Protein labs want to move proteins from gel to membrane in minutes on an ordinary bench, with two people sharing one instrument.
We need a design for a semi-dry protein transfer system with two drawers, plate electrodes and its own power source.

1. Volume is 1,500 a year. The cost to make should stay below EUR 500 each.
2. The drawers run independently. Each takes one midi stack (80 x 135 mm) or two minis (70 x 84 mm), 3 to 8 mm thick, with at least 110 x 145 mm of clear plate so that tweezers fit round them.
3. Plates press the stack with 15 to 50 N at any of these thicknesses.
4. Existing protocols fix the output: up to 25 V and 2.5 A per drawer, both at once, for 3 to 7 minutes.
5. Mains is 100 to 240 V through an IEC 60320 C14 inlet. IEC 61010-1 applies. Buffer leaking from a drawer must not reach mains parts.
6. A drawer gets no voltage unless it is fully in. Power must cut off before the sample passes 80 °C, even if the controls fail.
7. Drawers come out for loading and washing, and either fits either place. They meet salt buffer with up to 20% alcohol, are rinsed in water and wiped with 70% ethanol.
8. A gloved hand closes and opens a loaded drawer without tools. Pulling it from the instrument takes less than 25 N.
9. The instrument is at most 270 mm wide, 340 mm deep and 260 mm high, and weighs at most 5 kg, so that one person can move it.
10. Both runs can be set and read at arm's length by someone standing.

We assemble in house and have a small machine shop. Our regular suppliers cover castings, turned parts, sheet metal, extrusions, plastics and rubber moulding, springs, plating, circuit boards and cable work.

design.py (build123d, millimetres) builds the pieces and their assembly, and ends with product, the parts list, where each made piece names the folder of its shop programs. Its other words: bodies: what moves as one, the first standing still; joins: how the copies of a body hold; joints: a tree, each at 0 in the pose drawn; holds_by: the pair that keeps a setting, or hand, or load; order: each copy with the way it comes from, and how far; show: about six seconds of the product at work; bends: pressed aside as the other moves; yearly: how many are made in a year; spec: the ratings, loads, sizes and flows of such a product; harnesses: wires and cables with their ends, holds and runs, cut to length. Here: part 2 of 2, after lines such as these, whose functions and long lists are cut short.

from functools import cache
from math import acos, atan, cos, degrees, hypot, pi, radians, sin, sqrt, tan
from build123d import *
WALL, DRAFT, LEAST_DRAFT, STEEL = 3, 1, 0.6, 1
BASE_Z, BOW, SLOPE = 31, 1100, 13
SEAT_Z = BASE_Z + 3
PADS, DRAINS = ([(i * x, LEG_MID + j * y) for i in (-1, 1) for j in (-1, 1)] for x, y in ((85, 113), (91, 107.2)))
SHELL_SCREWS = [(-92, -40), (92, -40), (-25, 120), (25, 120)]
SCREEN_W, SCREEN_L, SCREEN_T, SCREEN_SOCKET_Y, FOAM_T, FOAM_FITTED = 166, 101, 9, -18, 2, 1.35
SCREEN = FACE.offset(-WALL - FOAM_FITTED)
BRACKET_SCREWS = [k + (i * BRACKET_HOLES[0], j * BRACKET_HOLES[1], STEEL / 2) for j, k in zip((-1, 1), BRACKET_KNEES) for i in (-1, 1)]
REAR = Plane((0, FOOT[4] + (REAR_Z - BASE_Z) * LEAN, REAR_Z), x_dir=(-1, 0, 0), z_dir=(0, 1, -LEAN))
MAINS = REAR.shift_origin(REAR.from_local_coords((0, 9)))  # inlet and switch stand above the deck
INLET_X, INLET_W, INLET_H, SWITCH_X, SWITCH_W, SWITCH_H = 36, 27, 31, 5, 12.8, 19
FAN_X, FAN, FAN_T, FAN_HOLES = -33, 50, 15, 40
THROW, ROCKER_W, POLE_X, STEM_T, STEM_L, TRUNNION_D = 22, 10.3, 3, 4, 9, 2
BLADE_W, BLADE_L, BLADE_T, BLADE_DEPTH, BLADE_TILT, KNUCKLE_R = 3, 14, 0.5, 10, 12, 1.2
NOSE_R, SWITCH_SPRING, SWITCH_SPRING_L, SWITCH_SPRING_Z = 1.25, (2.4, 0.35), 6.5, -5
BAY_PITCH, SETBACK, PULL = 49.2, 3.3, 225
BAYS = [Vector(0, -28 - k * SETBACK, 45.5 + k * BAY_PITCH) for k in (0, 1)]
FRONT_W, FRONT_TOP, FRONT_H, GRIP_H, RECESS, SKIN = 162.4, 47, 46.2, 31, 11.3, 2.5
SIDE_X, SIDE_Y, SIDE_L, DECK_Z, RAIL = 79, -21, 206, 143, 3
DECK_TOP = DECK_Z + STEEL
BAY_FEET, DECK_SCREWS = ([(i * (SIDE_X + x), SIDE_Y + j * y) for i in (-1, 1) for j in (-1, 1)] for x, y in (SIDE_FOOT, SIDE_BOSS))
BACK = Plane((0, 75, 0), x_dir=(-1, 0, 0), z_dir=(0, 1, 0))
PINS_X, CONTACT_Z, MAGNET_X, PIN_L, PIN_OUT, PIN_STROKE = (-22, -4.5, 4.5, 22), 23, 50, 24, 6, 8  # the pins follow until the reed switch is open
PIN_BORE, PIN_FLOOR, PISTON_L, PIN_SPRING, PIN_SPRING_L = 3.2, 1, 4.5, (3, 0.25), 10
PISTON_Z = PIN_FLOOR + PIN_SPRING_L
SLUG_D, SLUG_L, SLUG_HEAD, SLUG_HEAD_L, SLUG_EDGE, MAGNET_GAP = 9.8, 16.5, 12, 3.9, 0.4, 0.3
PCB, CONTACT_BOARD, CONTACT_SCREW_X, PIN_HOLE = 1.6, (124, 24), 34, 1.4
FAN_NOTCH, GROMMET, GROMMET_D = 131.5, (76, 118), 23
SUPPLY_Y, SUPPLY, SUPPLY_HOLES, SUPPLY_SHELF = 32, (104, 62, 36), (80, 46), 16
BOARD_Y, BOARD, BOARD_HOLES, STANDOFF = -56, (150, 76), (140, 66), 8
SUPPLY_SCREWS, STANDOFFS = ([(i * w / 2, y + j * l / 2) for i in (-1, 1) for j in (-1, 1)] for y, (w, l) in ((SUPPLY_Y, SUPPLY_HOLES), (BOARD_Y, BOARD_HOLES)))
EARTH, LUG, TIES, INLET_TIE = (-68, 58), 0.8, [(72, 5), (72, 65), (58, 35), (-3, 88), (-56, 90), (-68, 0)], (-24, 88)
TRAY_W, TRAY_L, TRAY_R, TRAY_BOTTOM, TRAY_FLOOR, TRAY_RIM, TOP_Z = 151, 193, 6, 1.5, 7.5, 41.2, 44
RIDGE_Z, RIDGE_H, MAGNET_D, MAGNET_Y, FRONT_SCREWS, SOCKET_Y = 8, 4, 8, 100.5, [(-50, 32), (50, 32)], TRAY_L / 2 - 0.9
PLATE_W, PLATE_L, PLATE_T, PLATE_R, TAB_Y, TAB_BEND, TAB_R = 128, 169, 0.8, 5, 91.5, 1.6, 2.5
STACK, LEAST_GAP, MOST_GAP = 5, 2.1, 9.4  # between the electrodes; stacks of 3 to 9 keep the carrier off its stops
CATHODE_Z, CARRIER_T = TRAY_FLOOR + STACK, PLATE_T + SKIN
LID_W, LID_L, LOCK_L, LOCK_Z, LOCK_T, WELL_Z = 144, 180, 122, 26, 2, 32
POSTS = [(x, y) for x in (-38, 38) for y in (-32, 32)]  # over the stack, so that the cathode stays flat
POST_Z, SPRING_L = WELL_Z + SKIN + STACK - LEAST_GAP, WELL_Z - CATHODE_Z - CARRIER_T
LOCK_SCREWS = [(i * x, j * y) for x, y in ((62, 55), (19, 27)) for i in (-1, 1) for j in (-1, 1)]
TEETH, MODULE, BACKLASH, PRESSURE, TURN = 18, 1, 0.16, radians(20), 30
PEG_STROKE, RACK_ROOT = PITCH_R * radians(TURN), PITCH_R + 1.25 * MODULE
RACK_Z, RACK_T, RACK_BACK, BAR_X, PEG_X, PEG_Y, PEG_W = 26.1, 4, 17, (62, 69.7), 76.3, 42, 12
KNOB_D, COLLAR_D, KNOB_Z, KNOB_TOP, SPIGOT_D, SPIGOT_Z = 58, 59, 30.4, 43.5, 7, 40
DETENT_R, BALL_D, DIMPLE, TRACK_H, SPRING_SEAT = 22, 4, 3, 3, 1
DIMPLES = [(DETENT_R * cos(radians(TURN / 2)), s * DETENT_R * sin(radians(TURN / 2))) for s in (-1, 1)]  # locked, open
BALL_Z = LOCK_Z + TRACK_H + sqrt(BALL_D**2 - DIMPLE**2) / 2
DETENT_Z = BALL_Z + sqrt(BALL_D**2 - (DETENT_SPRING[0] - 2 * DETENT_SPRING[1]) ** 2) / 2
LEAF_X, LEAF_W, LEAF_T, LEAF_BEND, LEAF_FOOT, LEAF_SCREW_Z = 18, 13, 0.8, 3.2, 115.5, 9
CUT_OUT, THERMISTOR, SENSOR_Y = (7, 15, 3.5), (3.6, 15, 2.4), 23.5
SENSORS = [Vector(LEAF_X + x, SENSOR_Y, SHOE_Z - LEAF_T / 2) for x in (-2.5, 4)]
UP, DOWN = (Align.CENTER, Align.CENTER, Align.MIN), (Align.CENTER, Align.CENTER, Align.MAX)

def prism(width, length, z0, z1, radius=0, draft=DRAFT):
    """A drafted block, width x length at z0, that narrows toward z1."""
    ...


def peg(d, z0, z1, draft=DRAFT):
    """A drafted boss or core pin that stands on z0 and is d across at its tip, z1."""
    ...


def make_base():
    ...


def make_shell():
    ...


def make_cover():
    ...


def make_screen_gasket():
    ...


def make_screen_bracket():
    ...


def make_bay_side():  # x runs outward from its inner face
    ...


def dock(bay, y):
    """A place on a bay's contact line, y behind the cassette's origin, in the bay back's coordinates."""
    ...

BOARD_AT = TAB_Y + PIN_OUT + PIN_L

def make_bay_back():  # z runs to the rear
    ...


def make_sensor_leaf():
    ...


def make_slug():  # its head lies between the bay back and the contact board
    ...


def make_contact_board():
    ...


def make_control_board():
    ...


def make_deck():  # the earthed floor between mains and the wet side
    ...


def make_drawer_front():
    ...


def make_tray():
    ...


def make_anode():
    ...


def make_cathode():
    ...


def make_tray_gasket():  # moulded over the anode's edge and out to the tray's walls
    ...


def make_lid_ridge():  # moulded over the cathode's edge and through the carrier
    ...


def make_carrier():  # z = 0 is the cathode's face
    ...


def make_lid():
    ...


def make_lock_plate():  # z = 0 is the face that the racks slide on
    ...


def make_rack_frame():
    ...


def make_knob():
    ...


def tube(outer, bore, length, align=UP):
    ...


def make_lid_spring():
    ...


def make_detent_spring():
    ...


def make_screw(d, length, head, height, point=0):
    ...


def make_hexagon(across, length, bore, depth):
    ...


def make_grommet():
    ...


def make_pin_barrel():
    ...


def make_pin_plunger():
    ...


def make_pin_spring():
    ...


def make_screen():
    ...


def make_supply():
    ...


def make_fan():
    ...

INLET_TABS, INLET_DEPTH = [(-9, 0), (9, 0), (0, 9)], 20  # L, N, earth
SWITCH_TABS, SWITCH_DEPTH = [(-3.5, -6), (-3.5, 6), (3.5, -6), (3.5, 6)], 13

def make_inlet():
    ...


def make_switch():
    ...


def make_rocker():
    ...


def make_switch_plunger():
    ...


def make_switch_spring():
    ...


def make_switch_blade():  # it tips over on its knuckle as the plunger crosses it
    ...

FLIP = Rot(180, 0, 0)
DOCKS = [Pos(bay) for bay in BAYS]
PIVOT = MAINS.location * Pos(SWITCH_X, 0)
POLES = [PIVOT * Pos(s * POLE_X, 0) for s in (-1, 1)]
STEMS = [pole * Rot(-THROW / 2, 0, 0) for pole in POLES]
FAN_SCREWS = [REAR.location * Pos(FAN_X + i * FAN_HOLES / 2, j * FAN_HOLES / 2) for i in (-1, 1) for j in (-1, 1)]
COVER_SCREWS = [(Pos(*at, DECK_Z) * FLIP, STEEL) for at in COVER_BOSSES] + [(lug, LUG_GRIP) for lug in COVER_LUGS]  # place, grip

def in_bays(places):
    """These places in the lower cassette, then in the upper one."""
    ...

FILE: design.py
def on_back(y, xs):
    return [BACK.location * Pos(dock(bay, y)) * Pos(-x, 0) for bay in BAYS for x in xs]


if __name__ == "__main__":
    small_screw, large_screw = make_screw(2.9, 9.5, 5.5, 2.4, 2.3), make_screw(3.5, 13, 6.6, 2.9, 2.8)
    m3_screw, m3_insert = make_screw(3, 6, 5.6, 2.4), tube(4, 3, 6, DOWN)
    side, frame = make_bay_side(), make_rack_frame()
    pad, standoff, short_insert = peg(10.1, 0, -2, 25), tube(4.2, 3, STANDOFF), tube(4, 3, 4, DOWN)
    fan_screw, button_screw = make_screw(4.8, 13, 9.1, 4, 3.8), make_screw(3, 8, 5.7, 1.65)
    leaf, cut_out, thermistor = make_sensor_leaf(), Box(*CUT_OUT, align=DOWN), Box(*THERMISTOR, align=DOWN)
    slug, contact_board, barrel, plunger = make_slug(), make_contact_board(), make_pin_barrel(), make_pin_plunger()
    tray, front, anode, gasket, magnet = make_tray(), make_drawer_front(), make_anode(), make_tray_gasket(), peg(MAGNET_D, 0, 3, 0)
    lid, lock_plate, knob, ball, detent_spring = make_lid(), make_lock_plate(), make_knob(), Sphere(BALL_D / 2), make_detent_spring()
    carrier, cathode, lid_spring, wide_washer, stack = make_carrier(), make_cathode(), make_lid_spring(), tube(9, 3.2, 0.8), prism(80, 135, 0, STACK, draft=0)
    screen_gasket, lid_ridge = make_screen_gasket(), make_lid_ridge()
    pin_spring, switch_plunger, switch_spring, blade = make_pin_spring(), make_switch_plunger(), make_switch_spring(), make_switch_blade()
    assembly = Compound(children=[
        Location() * make_base(),  # Base-1
        Location() * make_shell(),  # Shell-1
        Location() * make_cover(),  # Cover-1
        *[Pos(x, y, 2) * pad for x, y in PADS],  # Foot pad
        *[Pos(x, y, SEAT_Z - WALL) * FLIP * large_screw for x, y in SHELL_SCREWS],  # Shell screw
        *[place * Pos(Z=-grip) * short_insert for place, grip in COVER_SCREWS],  # Cover insert
        *[place * button_screw for place, _ in COVER_SCREWS],  # Cover screw
        SCREEN.location * make_screen(),  # Touch screen-1
        SCREEN.location * screen_gasket,  # Screen gasket-1
        Location() * make_screen_bracket(),  # Screen bracket-1
        *[Pos(at) * FLIP * m3_insert for at in BRACKET_SCREWS],  # Bracket insert
        *[Pos(at) * Pos(Z=-STEEL) * FLIP * m3_screw for at in BRACKET_SCREWS],  # Bracket screw
        MAINS.location * Pos(INLET_X, 0) * make_inlet(),  # Fused inlet-1
        PIVOT * make_switch(),  # Mains switch-1
        PIVOT * make_rocker(),  # Switch rocker-1
        *[stem * switch_plunger for stem in STEMS],  # Switch plunger
        *[stem * Pos(Z=SWITCH_SPRING_Z) * switch_spring for stem in STEMS],  # Switch spring
        *[pole * Pos(Z=-BLADE_DEPTH) * Rot(BLADE_TILT, 0, 0) * blade for pole in POLES],  # Switch blade
        REAR.location * Pos(FAN_X, 0, -WALL) * make_fan(),  # Fan-1
        *[place * fan_screw for place in FAN_SCREWS],  # Fan screw
        *[Pos(s * SIDE_X, SIDE_Y) * Rot(0, 0, 90 - 90 * s) * side for s in (-1, 1)],  # Bay side
        *[Pos(x, y, BASE_Z + 3) * large_screw for x, y in BAY_FEET],  # Bay screw
        BACK.location * make_bay_back(),  # Bay back-1
        *[place * slug for place in on_back(MAGNET_Y + MAGNET_GAP + SLUG_L, (-MAGNET_X, MAGNET_X))],  # Slug
        *[place * contact_board for place in on_back(BOARD_AT, [0])],  # Contact board
        *[place * FLIP * barrel for place in on_back(BOARD_AT, PINS_X)],  # Spring pin
        *[place * FLIP * plunger for place in on_back(BOARD_AT, PINS_X)],  # Pin plunger
        *[place * FLIP * Pos(Z=PIN_FLOOR) * pin_spring for place in on_back(BOARD_AT, PINS_X)],  # Pin spring
        *[place * small_screw for place in on_back(BOARD_AT + PCB, (-CONTACT_SCREW_X, CONTACT_SCREW_X))],  # Contact screw
        *[place * leaf for place in in_bays([Pos(LEAF_X, 0)])],  # Sensor leaf
        *[place * cut_out for place in in_bays([Pos(SENSORS[0])])],  # Thermal cut-out
        *[place * thermistor for place in in_bays([Pos(SENSORS[1])])],  # Thermistor
        *[place * small_screw for place in in_bays([Pos(LEAF_X, LEAF_FOOT + LEAF_T, LEAF_SCREW_Z) * Rot(-90, 0, 0)])],  # Leaf screw
        Pos(Z=DECK_Z) * make_deck(),  # Deck-1
        Pos(*GROMMET, DECK_Z) * make_grommet(),  # Grommet-1
        *[Pos(x, y, DECK_TOP) * small_screw for x, y in DECK_SCREWS],  # Deck screw
        Pos(0, SUPPLY_Y, DECK_TOP) * make_supply(),  # Power supply-1
        *[Pos(x, y, DECK_Z) * FLIP * m3_screw for x, y in SUPPLY_SCREWS],  # Supply screw
        *[Pos(x, y, DECK_Z) * standoff for x, y in STANDOFFS],  # Standoff
        Pos(0, BOARD_Y, DECK_Z + STANDOFF) * make_control_board(),  # Control board-1
        *[Pos(x, y, DECK_Z + STANDOFF + PCB) * m3_screw for x, y in STANDOFFS],  # Board screw
        Pos(*EARTH, DECK_Z) * peg(4, 0, 12, 0),  # Earth stud-1
        Pos(*EARTH, DECK_TOP + LUG) * tube(8, 4.3, 0.8),  # Earth washer-1
        Pos(*EARTH, DECK_TOP + LUG + 0.8) * make_hexagon(7, 3.2, 4, 3.2),  # Earth nut-1
        *[place * tray for place in DOCKS],  # Tray
        *[place * front for place in DOCKS],  # Drawer front
        *[place * m3_insert for place in in_bays([Pos(x, -SOCKET_Y, z) * Rot(-90, 0, 0) for x, z in FRONT_SCREWS])],  # Front insert
        *[place * button_screw for place in in_bays([Pos(x, WALL - TRAY_L / 2 - 0.25, z) * Rot(-90, 0, 0) for x, z in FRONT_SCREWS])],  # Front screw
        *[place * magnet for place in in_bays([Pos(s * MAGNET_X, MAGNET_Y, CONTACT_Z) * Rot(90, 0, 0) for s in (-1, 1)])],  # Magnet
        *[place * anode for place in in_bays([Pos(Z=TRAY_FLOOR - PLATE_T)])],  # Anode
        *[place * gasket for place in in_bays([Pos(Z=TRAY_FLOOR)])],  # Tray gasket
        *[place * stack for place in in_bays([Pos(Z=TRAY_FLOOR)])],  # Transfer stack
        *[place * lid for place in DOCKS],  # Lid
        *[place * knob for place in DOCKS],  # Knob
        *[place * wide_washer for place in in_bays([Pos(Z=SPIGOT_Z)])],  # Knob washer
        *[place * small_screw for place in in_bays([Pos(Z=SPIGOT_Z + 0.8)])],  # Knob screw
        *[place * frame for place in in_bays([Pos(Z=RACK_Z) * Rot(0, 0, a) for a in (0, 180)])],  # Rack frame
        *[place * ball for place in in_bays([Pos(*DIMPLES[0], BALL_Z)])],  # Detent ball
        *[place * detent_spring for place in in_bays([Pos(*DIMPLES[0], DETENT_Z)])],  # Detent spring
        *[place * lock_plate for place in in_bays([Pos(Z=LOCK_Z)])],  # Lock plate
        *[place * small_screw for place in in_bays([Pos(x, y, LOCK_Z - LOCK_T) * FLIP for x, y in LOCK_SCREWS])],  # Lock screw
        *[place * carrier for place in in_bays([Pos(Z=CATHODE_Z)])],  # Carrier
        *[place * cathode for place in in_bays([Pos(Z=CATHODE_Z)])],  # Cathode
        *[place * lid_ridge for place in in_bays([Pos(Z=CATHODE_Z)])],  # Lid ridge
        *[place * lid_spring for place in in_bays([Pos(x, y, CATHODE_Z + CARRIER_T) for x, y in POSTS])],  # Lid spring
        *[place * wide_washer for place in in_bays([Pos(x, y, POST_Z) for x, y in POSTS])],  # Post washer
        *[place * small_screw for place in in_bays([Pos(x, y, POST_Z + 0.8) for x, y in POSTS])],  # Post screw
    ])


def copies(name, count, bay=1):
    """The names of count copies: the first ones, or those of the second bay."""
    return [f"{name}-{(bay - 1) * count + k + 1}" for k in range(count)]


def made(name, material, finish, **more):
    return {name: {"folder": name.lower().replace(" ", "_"), "material": material, "finish": finish, **more}}


def put(names, way, travel):
    return {"put": [names] if isinstance(names, str) else names, "from": list(way), "travel": travel}


def cassette(n):
    """All that belongs to the cassette in bay n: its bodies, joins, joints, stops and steps."""
    o, of = BAYS[n - 1], lambda name, count: copies(name, count, n)
    tray, front, anode, gasket, stack, lid, knob, ball, click, plate, carrier, cathode, board = (f"{name}-{n}" for name in (
        "Tray", "Drawer front", "Anode", "Tray gasket", "Transfer stack", "Lid", "Knob", "Detent ball", "Detent spring", "Lock plate", "Carrier", "Cathode", "Contact board"))
    washer, screw, ridge, leaf, *sensors = (f"{name}-{n}" for name in ("Knob washer", "Knob screw", "Lid ridge", "Sensor leaf", "Thermal cut-out", "Thermistor"))
    racks, magnets, slugs = of("Rack frame", 2), of("Magnet", 2), of("Slug", 2)
    joint = lambda name, kind, on, at, axis, span, **more: {"name": f"{name} {n}", "type": kind, "on": on if on == "frame" else f"{on} {n}", "moves": f"{name} {n}", "at": o + at, "axis": axis, "range": span, **more}
    out, unlocked = {f"drawer {n}": PULL}, {f"drawer {n}": PULL, f"knob {n}": TURN}
    return {
        "bodies": {
            f"drawer {n}": [tray, front, anode, gasket, stack, *magnets, *of("Front insert", 2), *of("Front screw", 2)],
            f"lid {n}": [lid, plate, washer, screw, *of("Lock screw", 8), *of("Lid spring", 4)],
            f"cathode {n}": [carrier, cathode, ridge, *of("Post washer", 4), *of("Post screw", 4)],
            f"knob {n}": [knob, click], f"right pegs {n}": racks[:1], f"left pegs {n}": racks[1:], f"ball {n}": [ball],
            f"pins {n}": of("Pin plunger", 4)},
        "joins": [*[[gasket, under, "overmould"] for under in (tray, anode)], *[[ridge, under, "overmould"] for under in (carrier, cathode)],
                  [stack, anode, "rests"],
                  *[[i, front, "press"] for i in of("Front insert", 2)],  # heat-set
                  *[[m, tray, "glue"] for m in magnets], [click, knob, "press"], *[[s, leaf, "glue"] for s in sensors], *[[p, board, "solder"] for p in of("Spring pin", 4)]],
        "joints": [
            joint("drawer", "slide", "frame", (0, 0, RIDGE_Z), FORE, [0, PULL], comes_out=True, holds_by=[magnets[0], slugs[0]]),
            joint("lid", "slide", "drawer", (0, 0, TOP_Z), ABOVE, [0, LIFT], comes_out=True, after=unlocked, holds_by=[racks[0], tray]),
            joint("knob", "hinge", "lid", (0, 0, KNOB_Z), ABOVE, [0, TURN], after=out, holds_by=[ball, plate]),
            joint("right pegs", "slide", "lid", (BAR_X[0], 0, RACK_Z), (-1, 0, 0), [0, PEG_STROKE]),
            joint("left pegs", "slide", "lid", (-BAR_X[0], 0, RACK_Z), (1, 0, 0), [0, PEG_STROKE]),
            joint("ball", "slide", "knob", (*DIMPLES[0], BALL_Z), ABOVE, [0, 1]),
            joint("cathode", "slide", "lid", (0, 0, CATHODE_Z), ABOVE, [LEAST_GAP - STACK, MOST_GAP - STACK]),
            joint("pins", "slide", "frame", (0, TAB_Y, CONTACT_Z), FORE, [-1, PIN_STROKE])],
        "stops": [
            {"joint": f"drawer {n}", "at": 0, "between": [tray, "Bay back-1"]},
            *[{"joint": f"knob {n}", "at": end, "between": [knob, plate]} for end in (0, TURN)],
            {"joint": f"cathode {n}", "at": LEAST_GAP - STACK, "between": [of("Post washer", 4)[0], lid]},
            {"joint": f"cathode {n}", "at": MOST_GAP - STACK, "between": [carrier, plate]},
            {"joint": f"pins {n}", "at": PIN_STROKE, "between": [of("Pin plunger", 4)[1], of("Spring pin", 4)[1]]}],
        "couples": [{"follows": f"{side} pegs {n}", "drive": f"knob {n}", "ratio": PEG_STROKE / TURN, "between": [rack, knob]} for side, rack in zip(("right", "left"), racks)],
        "followers": [
            {"joint": f"ball {n}", "between": [ball, plate], "toward": -1},
            {"joint": f"cathode {n}", "between": [cathode, stack], "toward": -1},
            {"joint": f"pins {n}", "between": [of("Pin plunger", 4)[1], anode], "toward": 1}],
        "springs": [
            {"copy": click, "from": [f"ball {n}", o + (*DIMPLES[0], DETENT_Z)], "to": [f"knob {n}", o + (*DIMPLES[0], TOP_Z - SKIN)]},
            *[{"copy": s, "from": [f"cathode {n}", o + (x, y, WELL_Z - SPRING_L)], "to": [f"lid {n}", o + (x, y, WELL_Z)]} for s, (x, y) in zip(of("Lid spring", 4), POSTS)],
            *[{"copy": s, "from": ["frame", o + (x, BOARD_AT - PIN_FLOOR, CONTACT_Z)], "to": [f"pins {n}", o + (x, BOARD_AT - PISTON_Z, CONTACT_Z)]} for s, x in zip(of("Pin spring", 4), PINS_X)]],
        "contacts": [
            {"group": f"sensors {n}", "steps": [{"put": [leaf]}, put(sensors, BELOW, 10)]}, put(f"@sensors {n}", AFT, 125), put(f"Leaf screw-{n}", AFT, 15),
            {"group": f"contacts {n}", "steps": [{"put": [board]}, put(of("Spring pin", 4) + of("Pin plunger", 4) + of("Pin spring", 4), FORE, 10)]},
            put(slugs, AFT, 15), put(f"@contacts {n}", AFT, 30), put(of("Contact screw", 2), AFT, 15)],
        "order": [
            {"group": f"cassette {n}", "steps": [
                {"put": [lid]}, put(racks, BELOW, 10),
                put(plate, BELOW, 10), put(of("Lock screw", 8), BELOW, 15), put(of("Lid spring", 4), BELOW, 20),
                {"group": f"cathode {n}", "steps": [{"put": [carrier]}, put(cathode, BELOW, 25), put(ridge, BELOW, 10)]},  # the ridge is moulded in place
                put(f"@cathode {n}", BELOW, 30), put(of("Post washer", 4), ABOVE, 15), put(of("Post screw", 4), ABOVE, 20),
                {"group": f"tray {n}", "steps": [
                    {"put": [tray]}, put(anode, ABOVE, 45), put(gasket, ABOVE, 50), put(magnets, AFT, 10),  # the gasket is moulded in place
                    {"group": f"front {n}", "steps": [{"put": [front]}, put(of("Front insert", 2), AFT, 10)]},
                    put(f"@front {n}", FORE, 20), put(of("Front screw", 2), AFT, 15), put(stack, ABOVE, 45)]},
                {**put(f"@tray {n}", BELOW, 45), "aside": {racks[0]: [-PEG_STROKE, 0, 0], racks[1]: [PEG_STROKE, 0, 0]}},  # pushed out again, the racks are timed
                {"group": f"knob {n}", "steps": [{"put": [knob]}, put(click, BELOW, 20)]},
                put(ball, ABOVE, 20), put(f"@knob {n}", ABOVE, 25), put(washer, ABOVE, 15), put(screw, ABOVE, 25)]},
            put(f"@cassette {n}", FORE, PULL)]}


def spades(on, x, depth, **tabs):
    """Receptacles on the tabs of a part in the rear wall."""
    pins = {pin: MAINS.from_local_coords((x + u, v, -depth - 7)) for pin, (u, v) in tabs.items()}
    return {"on": on, "by": "spade 4.8", "at": sum(pins.values(), Vector()) / len(pins), "out": -REAR.z_dir, "pins": pins}


def supply_socket(side, pins):
    return {"on": "Power supply-1", "by": f"JST VH {pins}", "at": (side * (SUPPLY[0] / 2 - 7), SUPPLY_Y, DECK_TOP + SUPPLY_SHELF), "out": ABOVE, "row": AFT}


def control(ref, **more):
    return {"board": "Control board-1", "ref": ref, **more}


def tie(k, bundle):
    return {"tie": "Deck-1", "at": (*TIES[k], DECK_TOP + bundle / 2), "along": AFT}


def sensor_lead(n):
    """From the cut-out and thermistor of bay n, taped along the underside of their leaf, to its contact board."""
    o = BAYS[n - 1]
    under = lambda y, z: {"by": "tape", "on": f"Sensor leaf-{n}", "at": o + (LEAF_X, y, z), "along": AFT}
    ends = {end: {"on": f"{name}-{n}", "by": "lead", "at": o + at + (0, size[1] / 2, -size[2] / 2), "out": AFT, "row": (1, 0, 0), "pitch": 1.5}
            for end, name, at, size in zip(("cutout", "ntc"), ("Thermal cut-out", "Thermistor"), SENSORS, (CUT_OUT, THERMISTOR))}
    return {"name": f"Sensor lead {n}", "after": f"Contact screw-{2 * n}", "ends": {**ends, "board": {"board": f"Contact board-{n}", "ref": "J6"}},
            "holds": {"front": under(52, 1.8), "rear": under(92, 0.4)},
            "runs": [*[{"via": run, "dressed": True} for run in (["cutout", 18, "front"], ["ntc", 18.5, "front"], ["front", 36, "rear"])],
                     ["rear", 66, o + (LEAF_X, 120, -0.5), o + (LEAF_X, 140, 7), "board"]],
            "wires": [[net, end, f"board.{pin}", f"AWG26 PTFE {colour}", 0.01] for pin, (net, end, colour) in enumerate((
                ("LOOP", "cutout.1", "white"), ("EN", "cutout.2", "white"), ("TEMP", "ntc.1", "grey"), ("0V", "ntc.2", "grey")), 1)]}


def harnesses():
    live, neutral = "0.75 mm2 brown", "0.75 mm2 blue"
    bay_wires = (("OUT", "AWG22 red", 2.5), ("RET", "AWG22 black", 2.5), ("RUN", "AWG26 yellow", 0.01), ("EN", "AWG26 white", 0.01), ("TEMP", "AWG26 grey", 0.01), ("GND", "AWG26 black", 0.01))
    return [
        sensor_lead(1), sensor_lead(2),
        {"name": "Bays", "after": "Bay screw-1",
         "ends": {"A": control("J2", keyed="length", after="Deck screw-1"), "B": control("J3", keyed="length", after="Deck screw-1"),
                  **{f"bay{bay}": {"board": f"Contact board-{n}", "ref": "J1", "keyed": "length"} for n, bay in enumerate("AB", 1)}},
         "holds": {"front": {**tie(0, 5.6), "after": "Deck screw-1"}, "rear": {**tie(1, 5.6), "after": "Deck screw-1"}, "fork": {"at": (*GROMMET, 136), "along": BELOW}},
         "runs": [["A", 60, (68, -22, 172), "front"], ["B", 85, (74, -45, 172), (78, -20, 156), "front"], {"via": ["front", 62, "rear", 75, (75, 105, 158), "fork"], "cover": "braid"},
                  ["fork", 34, "bayB"], ["fork", 85, (72, 122, 90), "bayA"]],
         "wires": [["GND>0V" if net == "GND" else f"{net}_{bay}>{net}", f"{bay}.{pin}", f"bay{bay}.{pin}", wire, amps] for bay in "AB" for pin, (net, wire, amps) in enumerate(bay_wires, 1)]},
        {"name": "30 V lead", "after": "Deck screw-1", "ends": {"supply": supply_socket(1, 2), "board": control("J1")},
         "runs": [{"via": ["supply", 110, (45, 15, 178), (20, -14, 178), "board"], "cover": "twisted"}],
         "wires": [["VIN", "supply.1", "board.1", "AWG18 red", 5], ["GND", "supply.2", "board.2", "AWG18 black", 5]]},
        {"name": "Inlet leads", "after": "Mains switch-1",
         "ends": {"inlet": spades("Fused inlet-1", INLET_X, INLET_DEPTH, L=INLET_TABS[0], N=INLET_TABS[1]),
                  "switch": spades("Mains switch-1", SWITCH_X, SWITCH_DEPTH, L=SWITCH_TABS[2], N=SWITCH_TABS[0])},
         "holds": {"tie": {"tie": "Deck-1", "at": (*INLET_TIE, DECK_TOP + 2.7), "along": (1, 0, 0)}},
         "runs": [{"via": ["inlet", 43, "tie", 46, "switch"], "cover": "sleeve"}],
         "wires": [["L", "inlet.L", "switch.L", live, 2], ["N", "inlet.N", "switch.N", neutral, 2]]},
        {"name": "Mains lead", "after": "Mains switch-1",
         "ends": {"switch": spades("Mains switch-1", SWITCH_X, SWITCH_DEPTH, L=SWITCH_TABS[3], N=SWITCH_TABS[1]), "supply": supply_socket(-1, 3)},
         "holds": {"tie": tie(3, 5.4)}, "runs": [{"via": ["switch", 46, "tie", 110, (-20, 70, 165), (-45, 50, 182), "supply"], "cover": "sleeve"}],
         "wires": [["L switched", "switch.L", "supply.1", live, 2], ["N switched", "switch.N", "supply.3", neutral, 2]]},
        {"name": "Earth lead", "after": "Mains switch-1",
         "ends": {"inlet": spades("Fused inlet-1", INLET_X, INLET_DEPTH, PE=INLET_TABS[2]), "stud": {"on": "Earth stud-1", "by": "ring M4", "at": (*EARTH, DECK_TOP), "out": AFT}},
         "holds": {"tie": tie(4, 2.4)}, "runs": [["inlet", 55, "tie", 26, "stud"]],
         "wires": [["PE", "inlet.PE", "stud.1", "0.75 mm2 green-yellow"]]},
        {"name": "Fan lead", "after": "Mains switch-1",
         "ends": {"fan": {"on": "Fan-1", "by": "lead", "at": REAR.from_local_coords((FAN_X - FAN / 2 + 0.8, 0, -WALL - FAN_T)), "out": -REAR.z_dir}, "board": control("J5")},
         "holds": {"tie": tie(2, 1.8)}, "runs": [["fan", 110, "tie", 70, (57, -8, 168), "board"]],
         "wires": [["+5V", "fan.1", "board.1", "AWG26 red", 0.2], ["FAN_D", "fan.2", "board.2", "AWG26 black", 0.2]]},
        {"name": "Screen lead", "after": "Earth nut-1",
         "ends": {"board": control("J4"), "screen": {"on": "Touch screen-1", "by": "JST PH 4", "at": SCREEN.from_local_coords((-4, SCREEN_SOCKET_Y, -SCREEN_T - 3)), "out": (-1, 0, 0), "row": SCREEN.y_dir}},
         "holds": {"tie": tie(5, 3)},  # the loop behind it lets the cover stand on its side beside the shell
         "runs": [{"via": ["board", 75, (-66, -35, 172), "tie", 220, (-75, 35, 150), (-98, 35, 158), (-100, 5, 166), (-65, -12, 180), "screen"], "cover": "sleeve"}],
         "wires": [[net, f"board.{pin}", f"screen.{pin}", f"AWG26 {colour}", amps]
                   for pin, (net, colour, amps) in enumerate((("+5V", "red", 0.5), ("TX", "yellow", 0.01), ("RX", "white", 0.01), ("GND", "black", 0.5)), 1)]}]


def acts(n):
    """Taking the cassette out of bay n with a hand under it, loading it and putting it back; forces in N, torques in N mm."""
    o, tray, sprung = BAYS[n - 1], f"Tray-{n}", STACK - LEAST_GAP
    drawer = {"joint": f"drawer {n}", "grip": f"Drawer front-{n}", "at": o + (0, -113.7, FRONT_TOP - GRIP_H + 4), "hold": "Shell-1",
              "by": [*copies("Magnet", 2, n), [tray, "Bay side-1"], [tray, "Bay side-2"], *copies("Pin spring", 4, n), [copies("Pin plunger", 4, n)[1], f"Anode-{n}"]]}
    bar = {"grip": f"Knob-{n}", "at": o + (-0.7 * DIMPLES[0][0], -0.7 * DIMPLES[0][1], KNOB_TOP - 4), "hold": tray}
    lock = {"joint": f"knob {n}", **bar, "by": [f"Detent spring-{n}", [f"Detent ball-{n}", f"Lock plate-{n}"], *[[rack, tray] for rack in copies("Rack frame", 2, n)]]}
    lid = {"joint": f"lid {n}", **bar, "by": copies("Lid spring", 4, n)}
    return [{"source": "worked", **act} for act in (
        {"act": "drawer out", **drawer, "from": 0, "to": PULL, "curve": [[0, 18.5], [1, 6], [2, 2.3], [4, 0.5], [PIN_STROKE, 1], [PIN_STROKE + 0.1, 3], [PULL, 2.5]]},
        {"act": "unlock the lid", **lock, "from": 0, "to": TURN, "curve": [[0, 340], [4, 160], [22, 150], [27, 20], [TURN, -60]]},
        {"act": "lift the lid", **lid, "by": [*lid["by"], "the wet stack's suction"], "from": 0, "to": LIFT, "curve": [[0, -24], [sprung, -13], [sprung + 0.2, 12], [sprung + 1.6, 5], [LIFT, 5]]},
        {"act": "lay in the stack", "mate": "transfer stack", "grip": f"Transfer stack-{n}", "at": o + (0, 0, CATHODE_Z), "hold": tray,
         "from": 45, "to": 0, "by": ["its weight"], "curve": [[45, -0.5], [0, -0.5]]},
        {"act": "press the lid home", **lid, "from": LIFT, "to": 0, "curve": [[LIFT, -5], [sprung + 0.2, -5], [sprung, 13], [0, 24]]},
        {"act": "lock the lid", **lock, "from": TURN, "to": 0, "curve": [[TURN, 210], [26, 60], [22, 170], [4, 160], [0, 30]]},
        {"act": "drawer in", **drawer, "from": PULL, "to": 0, "curve": [[PULL, 2.5], [PIN_STROKE + 0.1, 2.3], [PIN_STROKE, 4.3], [4, 4.7], [2, 2.7], [1, -1], [0, -13.5]]})]


PLUNGERS, CLICK_SPRINGS, BLADES = (copies(name, 2) for name in ("Switch plunger", "Switch spring", "Switch blade"))
CLICK = {
    "stops": [{"joint": joint, "at": at, "between": [copy, "Mains switch-1"]} for joint, copy, end in (("rocker", "Switch rocker-1", THROW), ("blades", BLADES[0], 2 * BLADE_TILT)) for at in (0, end)],
    "followers": [{"joint": "plungers", "between": [PLUNGERS[0], BLADES[0]], "toward": -1}, {"joint": "blades", "between": [BLADES[0], PLUNGERS[0]], "toward": 1}],
    "springs": [{"copy": s, "from": ["plungers", (stem * Pos(Z=SWITCH_SPRING_Z)).position], "to": ["rocker", (stem * Pos(Z=SWITCH_SPRING_Z + SWITCH_SPRING_L)).position]} for s, stem in zip(CLICK_SPRINGS, STEMS)]}
SWITCH_ON = {"act": "switch on", "joint": "rocker", "from": 0, "to": THROW, "grip": "Switch rocker-1", "at": MAINS.from_local_coords((SWITCH_X, -6, 5.6)), "hold": "Shell-1",
             "by": [*CLICK_SPRINGS, *map(list, zip(PLUNGERS, BLADES))], "curve": [[0, 5], [9.3, 4.1], [12.7, -0.5], [THROW, -1.7]], "source": "worked"}
ABOVE, BELOW, FORE, AFT, LIFT = (0, 0, 1), (0, 0, -1), (0, -1, 0), (0, 1, 0), 70
LOWER, UPPER = cassette(1), cassette(2)
HOUSING, WHITE, GREY = "PC-ABS V0", "#ececee plastic", "#c9cbce plastic"
SPRING_PIN = {"bought": "spring contact pin 4 x 38, 10 mm stroke, 1.2 N, 5 A, gold plated; spring 0.087 N/mm, free length 24", "finish": "gold", "material": "brass"}
SWITCH = {"bought": "snap-in rocker switch, two poles, 250 V 6 A, 5 N to switch; two springs 1.7 N/mm, free length 8.5", "finish": "black plastic", "material": "PA6"}
STAINLESS = {"finish": "stainless steel", "material": "stainless steel 304"}

product = {
    "name": "Two-drawer semi-dry protein transfer system",
    "yearly": 1500,
    "pieces": {
        **made("Base", HOUSING, "#48484b plastic"), **made("Shell", HOUSING, WHITE), **made("Cover", HOUSING, WHITE),
        **made("Bay side", HOUSING, GREY), **made("Bay back", HOUSING, GREY), **made("Drawer front", HOUSING, WHITE),
        **made("Tray", "PBT-GF30", WHITE), **made("Carrier", "PBT-GF30", GREY), **made("Lid", "PBT-GF30", WHITE), **made("Lock plate", "PBT-GF30", GREY),  # hydrolysis-stabilised
        **made("Knob", "acetal (POM)", "#48484b plastic"), **made("Rack frame", "PA6-GF30", "black plastic"),
        **made("Tray gasket", "TPE", "dark grey rubber"), **made("Lid ridge", "TPE", "dark grey rubber"), **made("Screen gasket", "foam", "black rubber"),
        **made("Anode", "titanium grade 2", "platinised titanium"), **made("Cathode", "stainless steel 316", "stainless steel"),
        **made("Deck", "galvanised steel DX51D", "zinc steel"), **made("Screen bracket", "galvanised steel DX51D", "zinc steel"),
        **made("Slug", "free-cutting steel 11SMnPb30", "nickel"), **made("Sensor leaf", "stainless spring steel 301", "stainless steel", flexible=True),
        **made("Lid spring", "stainless steel 304", "stainless steel"), **made("Detent spring", "stainless steel 304", "stainless steel"),
        **made("Control board", "FR4", "green"), **made("Contact board", "FR4", "green"),
        "Touch screen": {"bought": "7 inch serial touch display, 5 V 2.5 W", "finish": "#141416 plastic", "material": "PC", "grams": 210},
        "Power supply": {"bought": "enclosed power supply, 100-240 V to 30 V 150 W, earthed through its base", "finish": "aluminium", "material": "aluminium", "grams": 240,
                         "threads": [{"male": False, "d": 3, "pitch": 0.5, "from": [x, y - SUPPLY_Y, 0], "to": [x, y - SUPPLY_Y, 7]} for x, y in SUPPLY_SCREWS]},
        "Fan": {"bought": "fan 50 x 15, 5 V 1 W", "finish": "black plastic", "material": "PBT-GF30", "grams": 24},
        "Fused inlet": {"bought": "snap-in IEC 60320 C14 inlet with 5 x 20 fuse, 250 V T3.15 A", "finish": "black plastic", "material": "PA6", "grams": 16},
        "Mains switch": SWITCH, "Switch rocker": SWITCH, "Spring pin": SPRING_PIN, "Pin plunger": SPRING_PIN,
        "Switch plunger": SWITCH, "Switch blade": {**SWITCH, "finish": "silver", "material": "brass"},
        "Switch spring": {**SWITCH, **STAINLESS}, "Pin spring": {**SPRING_PIN, **STAINLESS},
        "Transfer stack": {"bought": "wet midi stack of paper, membrane and gel, 80 x 135", "finish": "white paper", "material": "paper", "grams": 50},  # the user's sample, on which the cathode rests; it isn't shipped
        "Thermal cut-out": {"bought": "bimetal thermostat 15 x 7 x 3.5 with leads, opens at 60 C, gold contacts", "finish": "stainless steel", "material": "stainless steel 304", "grams": 1.5},
        "Thermistor": {"bought": "sealed NTC thermistor 10k with leads", "finish": "black plastic", "material": "epoxy", "grams": 0.3},
        "Grommet": {"bought": "rubber grommet for a 23 hole, bore 19", "finish": "black rubber", "material": "rubber EPDM"},
        **{name: {"bought": "wide washer ISO 7093 M3 A2", "finish": "stainless steel", "material": "stainless steel 304"} for name in ("Post washer", "Knob washer")},

        **{name: {"bought": "TAPPING 2.9x9.5", "finish": "stainless steel", "material": "stainless steel 304"} for name in ("Lock screw", "Knob screw", "Post screw", "Contact screw", "Leaf screw", "Deck screw")},
        **{name: {"bought": "TAPPING 3.5x13"} for name in ("Shell screw", "Bay screw")},
        **{name: {"bought": "ISO7045 M3x6"} for name in ("Bracket screw", "Supply screw", "Board screw")},
        **{name: {"bought": "INSERT M3x6"} for name in ("Bracket insert", "Front insert")},
        **{name: {"bought": "ISO7380 M3x8", "finish": "stainless steel", "material": "stainless steel 304"} for name in ("Front screw", "Cover screw")},
        "Detent ball": {"bought": "BALL 4", "finish": "stainless steel", "material": "stainless steel 304"},
        "Fan screw": {"bought": "TAPPING 4.8x13"}, "Cover insert": {"bought": "INSERT M3x4"},
        "Standoff": {"bought": "STANDOFF M3x8"}, "Earth stud": {"bought": "STUD M4x12"}, "Earth nut": {"bought": "ISO4032 M4"},
        "Earth washer": {"bought": "serrated lock washer DIN 6798 A M4", "finish": "zinc steel", "material": "spring steel"},
        "Magnet": {"bought": f"MAGNET {MAGNET_D}x3"}, "Foot pad": {"bought": "FOOT 12x2"}},
    "bodies": {"frame": ["Base-1"], "rocker": ["Switch rocker-1", *CLICK_SPRINGS], "plungers": PLUNGERS, "blades": BLADES, **LOWER["bodies"], **UPPER["bodies"]},
    "joins": [
        *[[pad, "Base-1", "glue"] for pad in copies("Foot pad", 4)],
        *[[insert, "Cover-1", "press"] for insert in copies("Cover insert", 4) + copies("Bracket insert", 4)],  # heat-set
        *[[clinched, "Deck-1", "press"] for clinched in copies("Standoff", 4) + ["Earth stud-1"]],
        ["Screen gasket-1", "Cover-1", "glue"], ["Fused inlet-1", "Shell-1", "snap"], ["Mains switch-1", "Shell-1", "snap"],
        *LOWER["joins"], *UPPER["joins"]],
    "joints": [
        {"name": "rocker", "type": "hinge", "on": "frame", "moves": "rocker", "at": PIVOT.position, "axis": REAR.x_dir, "range": [0, THROW], "holds_by": [PLUNGERS[0], BLADES[0]]},
        {"name": "plungers", "type": "slide", "on": "rocker", "moves": "plungers", "at": PIVOT.position, "axis": Plane(STEMS[0]).z_dir, "range": [0, 1]},
        {"name": "blades", "type": "hinge", "on": "frame", "moves": "blades", "at": (PIVOT * Pos(Z=-BLADE_DEPTH)).position, "axis": -REAR.x_dir, "range": [0, 2 * BLADE_TILT]},
        *LOWER["joints"], *UPPER["joints"]],
    **{key: LOWER[key] + UPPER[key] + CLICK.get(key, []) for key in ("stops", "couples", "followers", "springs")},
    "bends": [[f"Sensor leaf-{n}", f"Tray-{n}"] for n in (1, 2)],
    "order": [
        {"put": ["Base-1"]}, put(copies("Foot pad", 4), BELOW, 10),
        {"group": "bay", "steps": [{"put": ["Bay back-1"]}, *LOWER["contacts"], *UPPER["contacts"], put("Bay side-1", (-1, 0, 0), 20), put("Bay side-2", (1, 0, 0), 20)]},
        put("@bay", ABOVE, 20), put(copies("Bay screw", 4), ABOVE, 20),
        {"group": "shell", "steps": [{"put": ["Shell-1"]}, put("Fan-1", -REAR.z_dir, 20), put(copies("Fan screw", 4), REAR.z_dir, 30)]},
        put("@shell", ABOVE, 160), put(copies("Shell screw", 4), BELOW, 45),
        {"group": "deck", "steps": [
            {"put": ["Deck-1"]}, put(copies("Standoff", 4) + ["Earth stud-1"], BELOW, 20), put(["Power supply-1", "Grommet-1"], ABOVE, 20), put(copies("Supply screw", 4), BELOW, 15),
            put("Control board-1", ABOVE, 20), put(copies("Board screw", 4), ABOVE, 15)]},
        put("@deck", ABOVE, 60), put(copies("Deck screw", 4), ABOVE, 15),
        put("Fused inlet-1", REAR.z_dir, 35), put(["Mains switch-1", "Switch rocker-1", *PLUNGERS, *CLICK_SPRINGS, *BLADES], REAR.z_dir, 30), put("Earth washer-1", ABOVE, 15), put("Earth nut-1", ABOVE, 15),
        {"group": "cover", "steps": [
            {"put": ["Cover-1"]}, put(copies("Cover insert", 2) + copies("Bracket insert", 4), BELOW, 15), put(copies("Cover insert", 4)[2:], AFT, 15),
            put("Screen gasket-1", BELOW, 20), put("Touch screen-1", BELOW, 20), put("Screen bracket-1", BELOW, 20), put(copies("Bracket screw", 4), BELOW, 15)]},
        put("@cover", ABOVE, 45), put(copies("Cover screw", 4)[2:], AFT, 15), put(copies("Cover screw", 2), BELOW, 15), *LOWER["order"], *UPPER["order"]],
    "harnesses": harnesses(),
    "spec": {"size": [307, 238, 231], "grams": 4100, "volts": 230, "watts": 150, "range_c": [4, 80], "meets": ["water", "ethanol"],
             "wetted": [f"{name}-{n}" for name in ("Anode", "Cathode", "Tray gasket", "Lid ridge", "Tray", "Carrier") for n in (1, 2)],
             "work": [{"drive": "knob 2", "by": "hand", "out": "right pegs 2", "travel": 4.7, "newtons": 10}], "acts": [SWITCH_ON, *acts(2), *acts(1)[:3]]},
    "show": [
        {"move": {"drawer 2": PULL}, "seconds": 1.2}, {"move": {"knob 2": TURN}, "seconds": 0.5}, {"move": {"lid 2": LIFT}, "seconds": 0.8},
        {"move": {"lid 2": 0}, "seconds": 0.8}, {"move": {"knob 2": 0}, "seconds": 0.5}, {"move": {"drawer 2": 0}, "seconds": 1.2},
        {"move": {"drawer 1": PULL / 2}, "seconds": 0.6}, {"move": {"drawer 1": 0}, "seconds": 0.6}, {"light": True, "seconds": 0.8}],
}
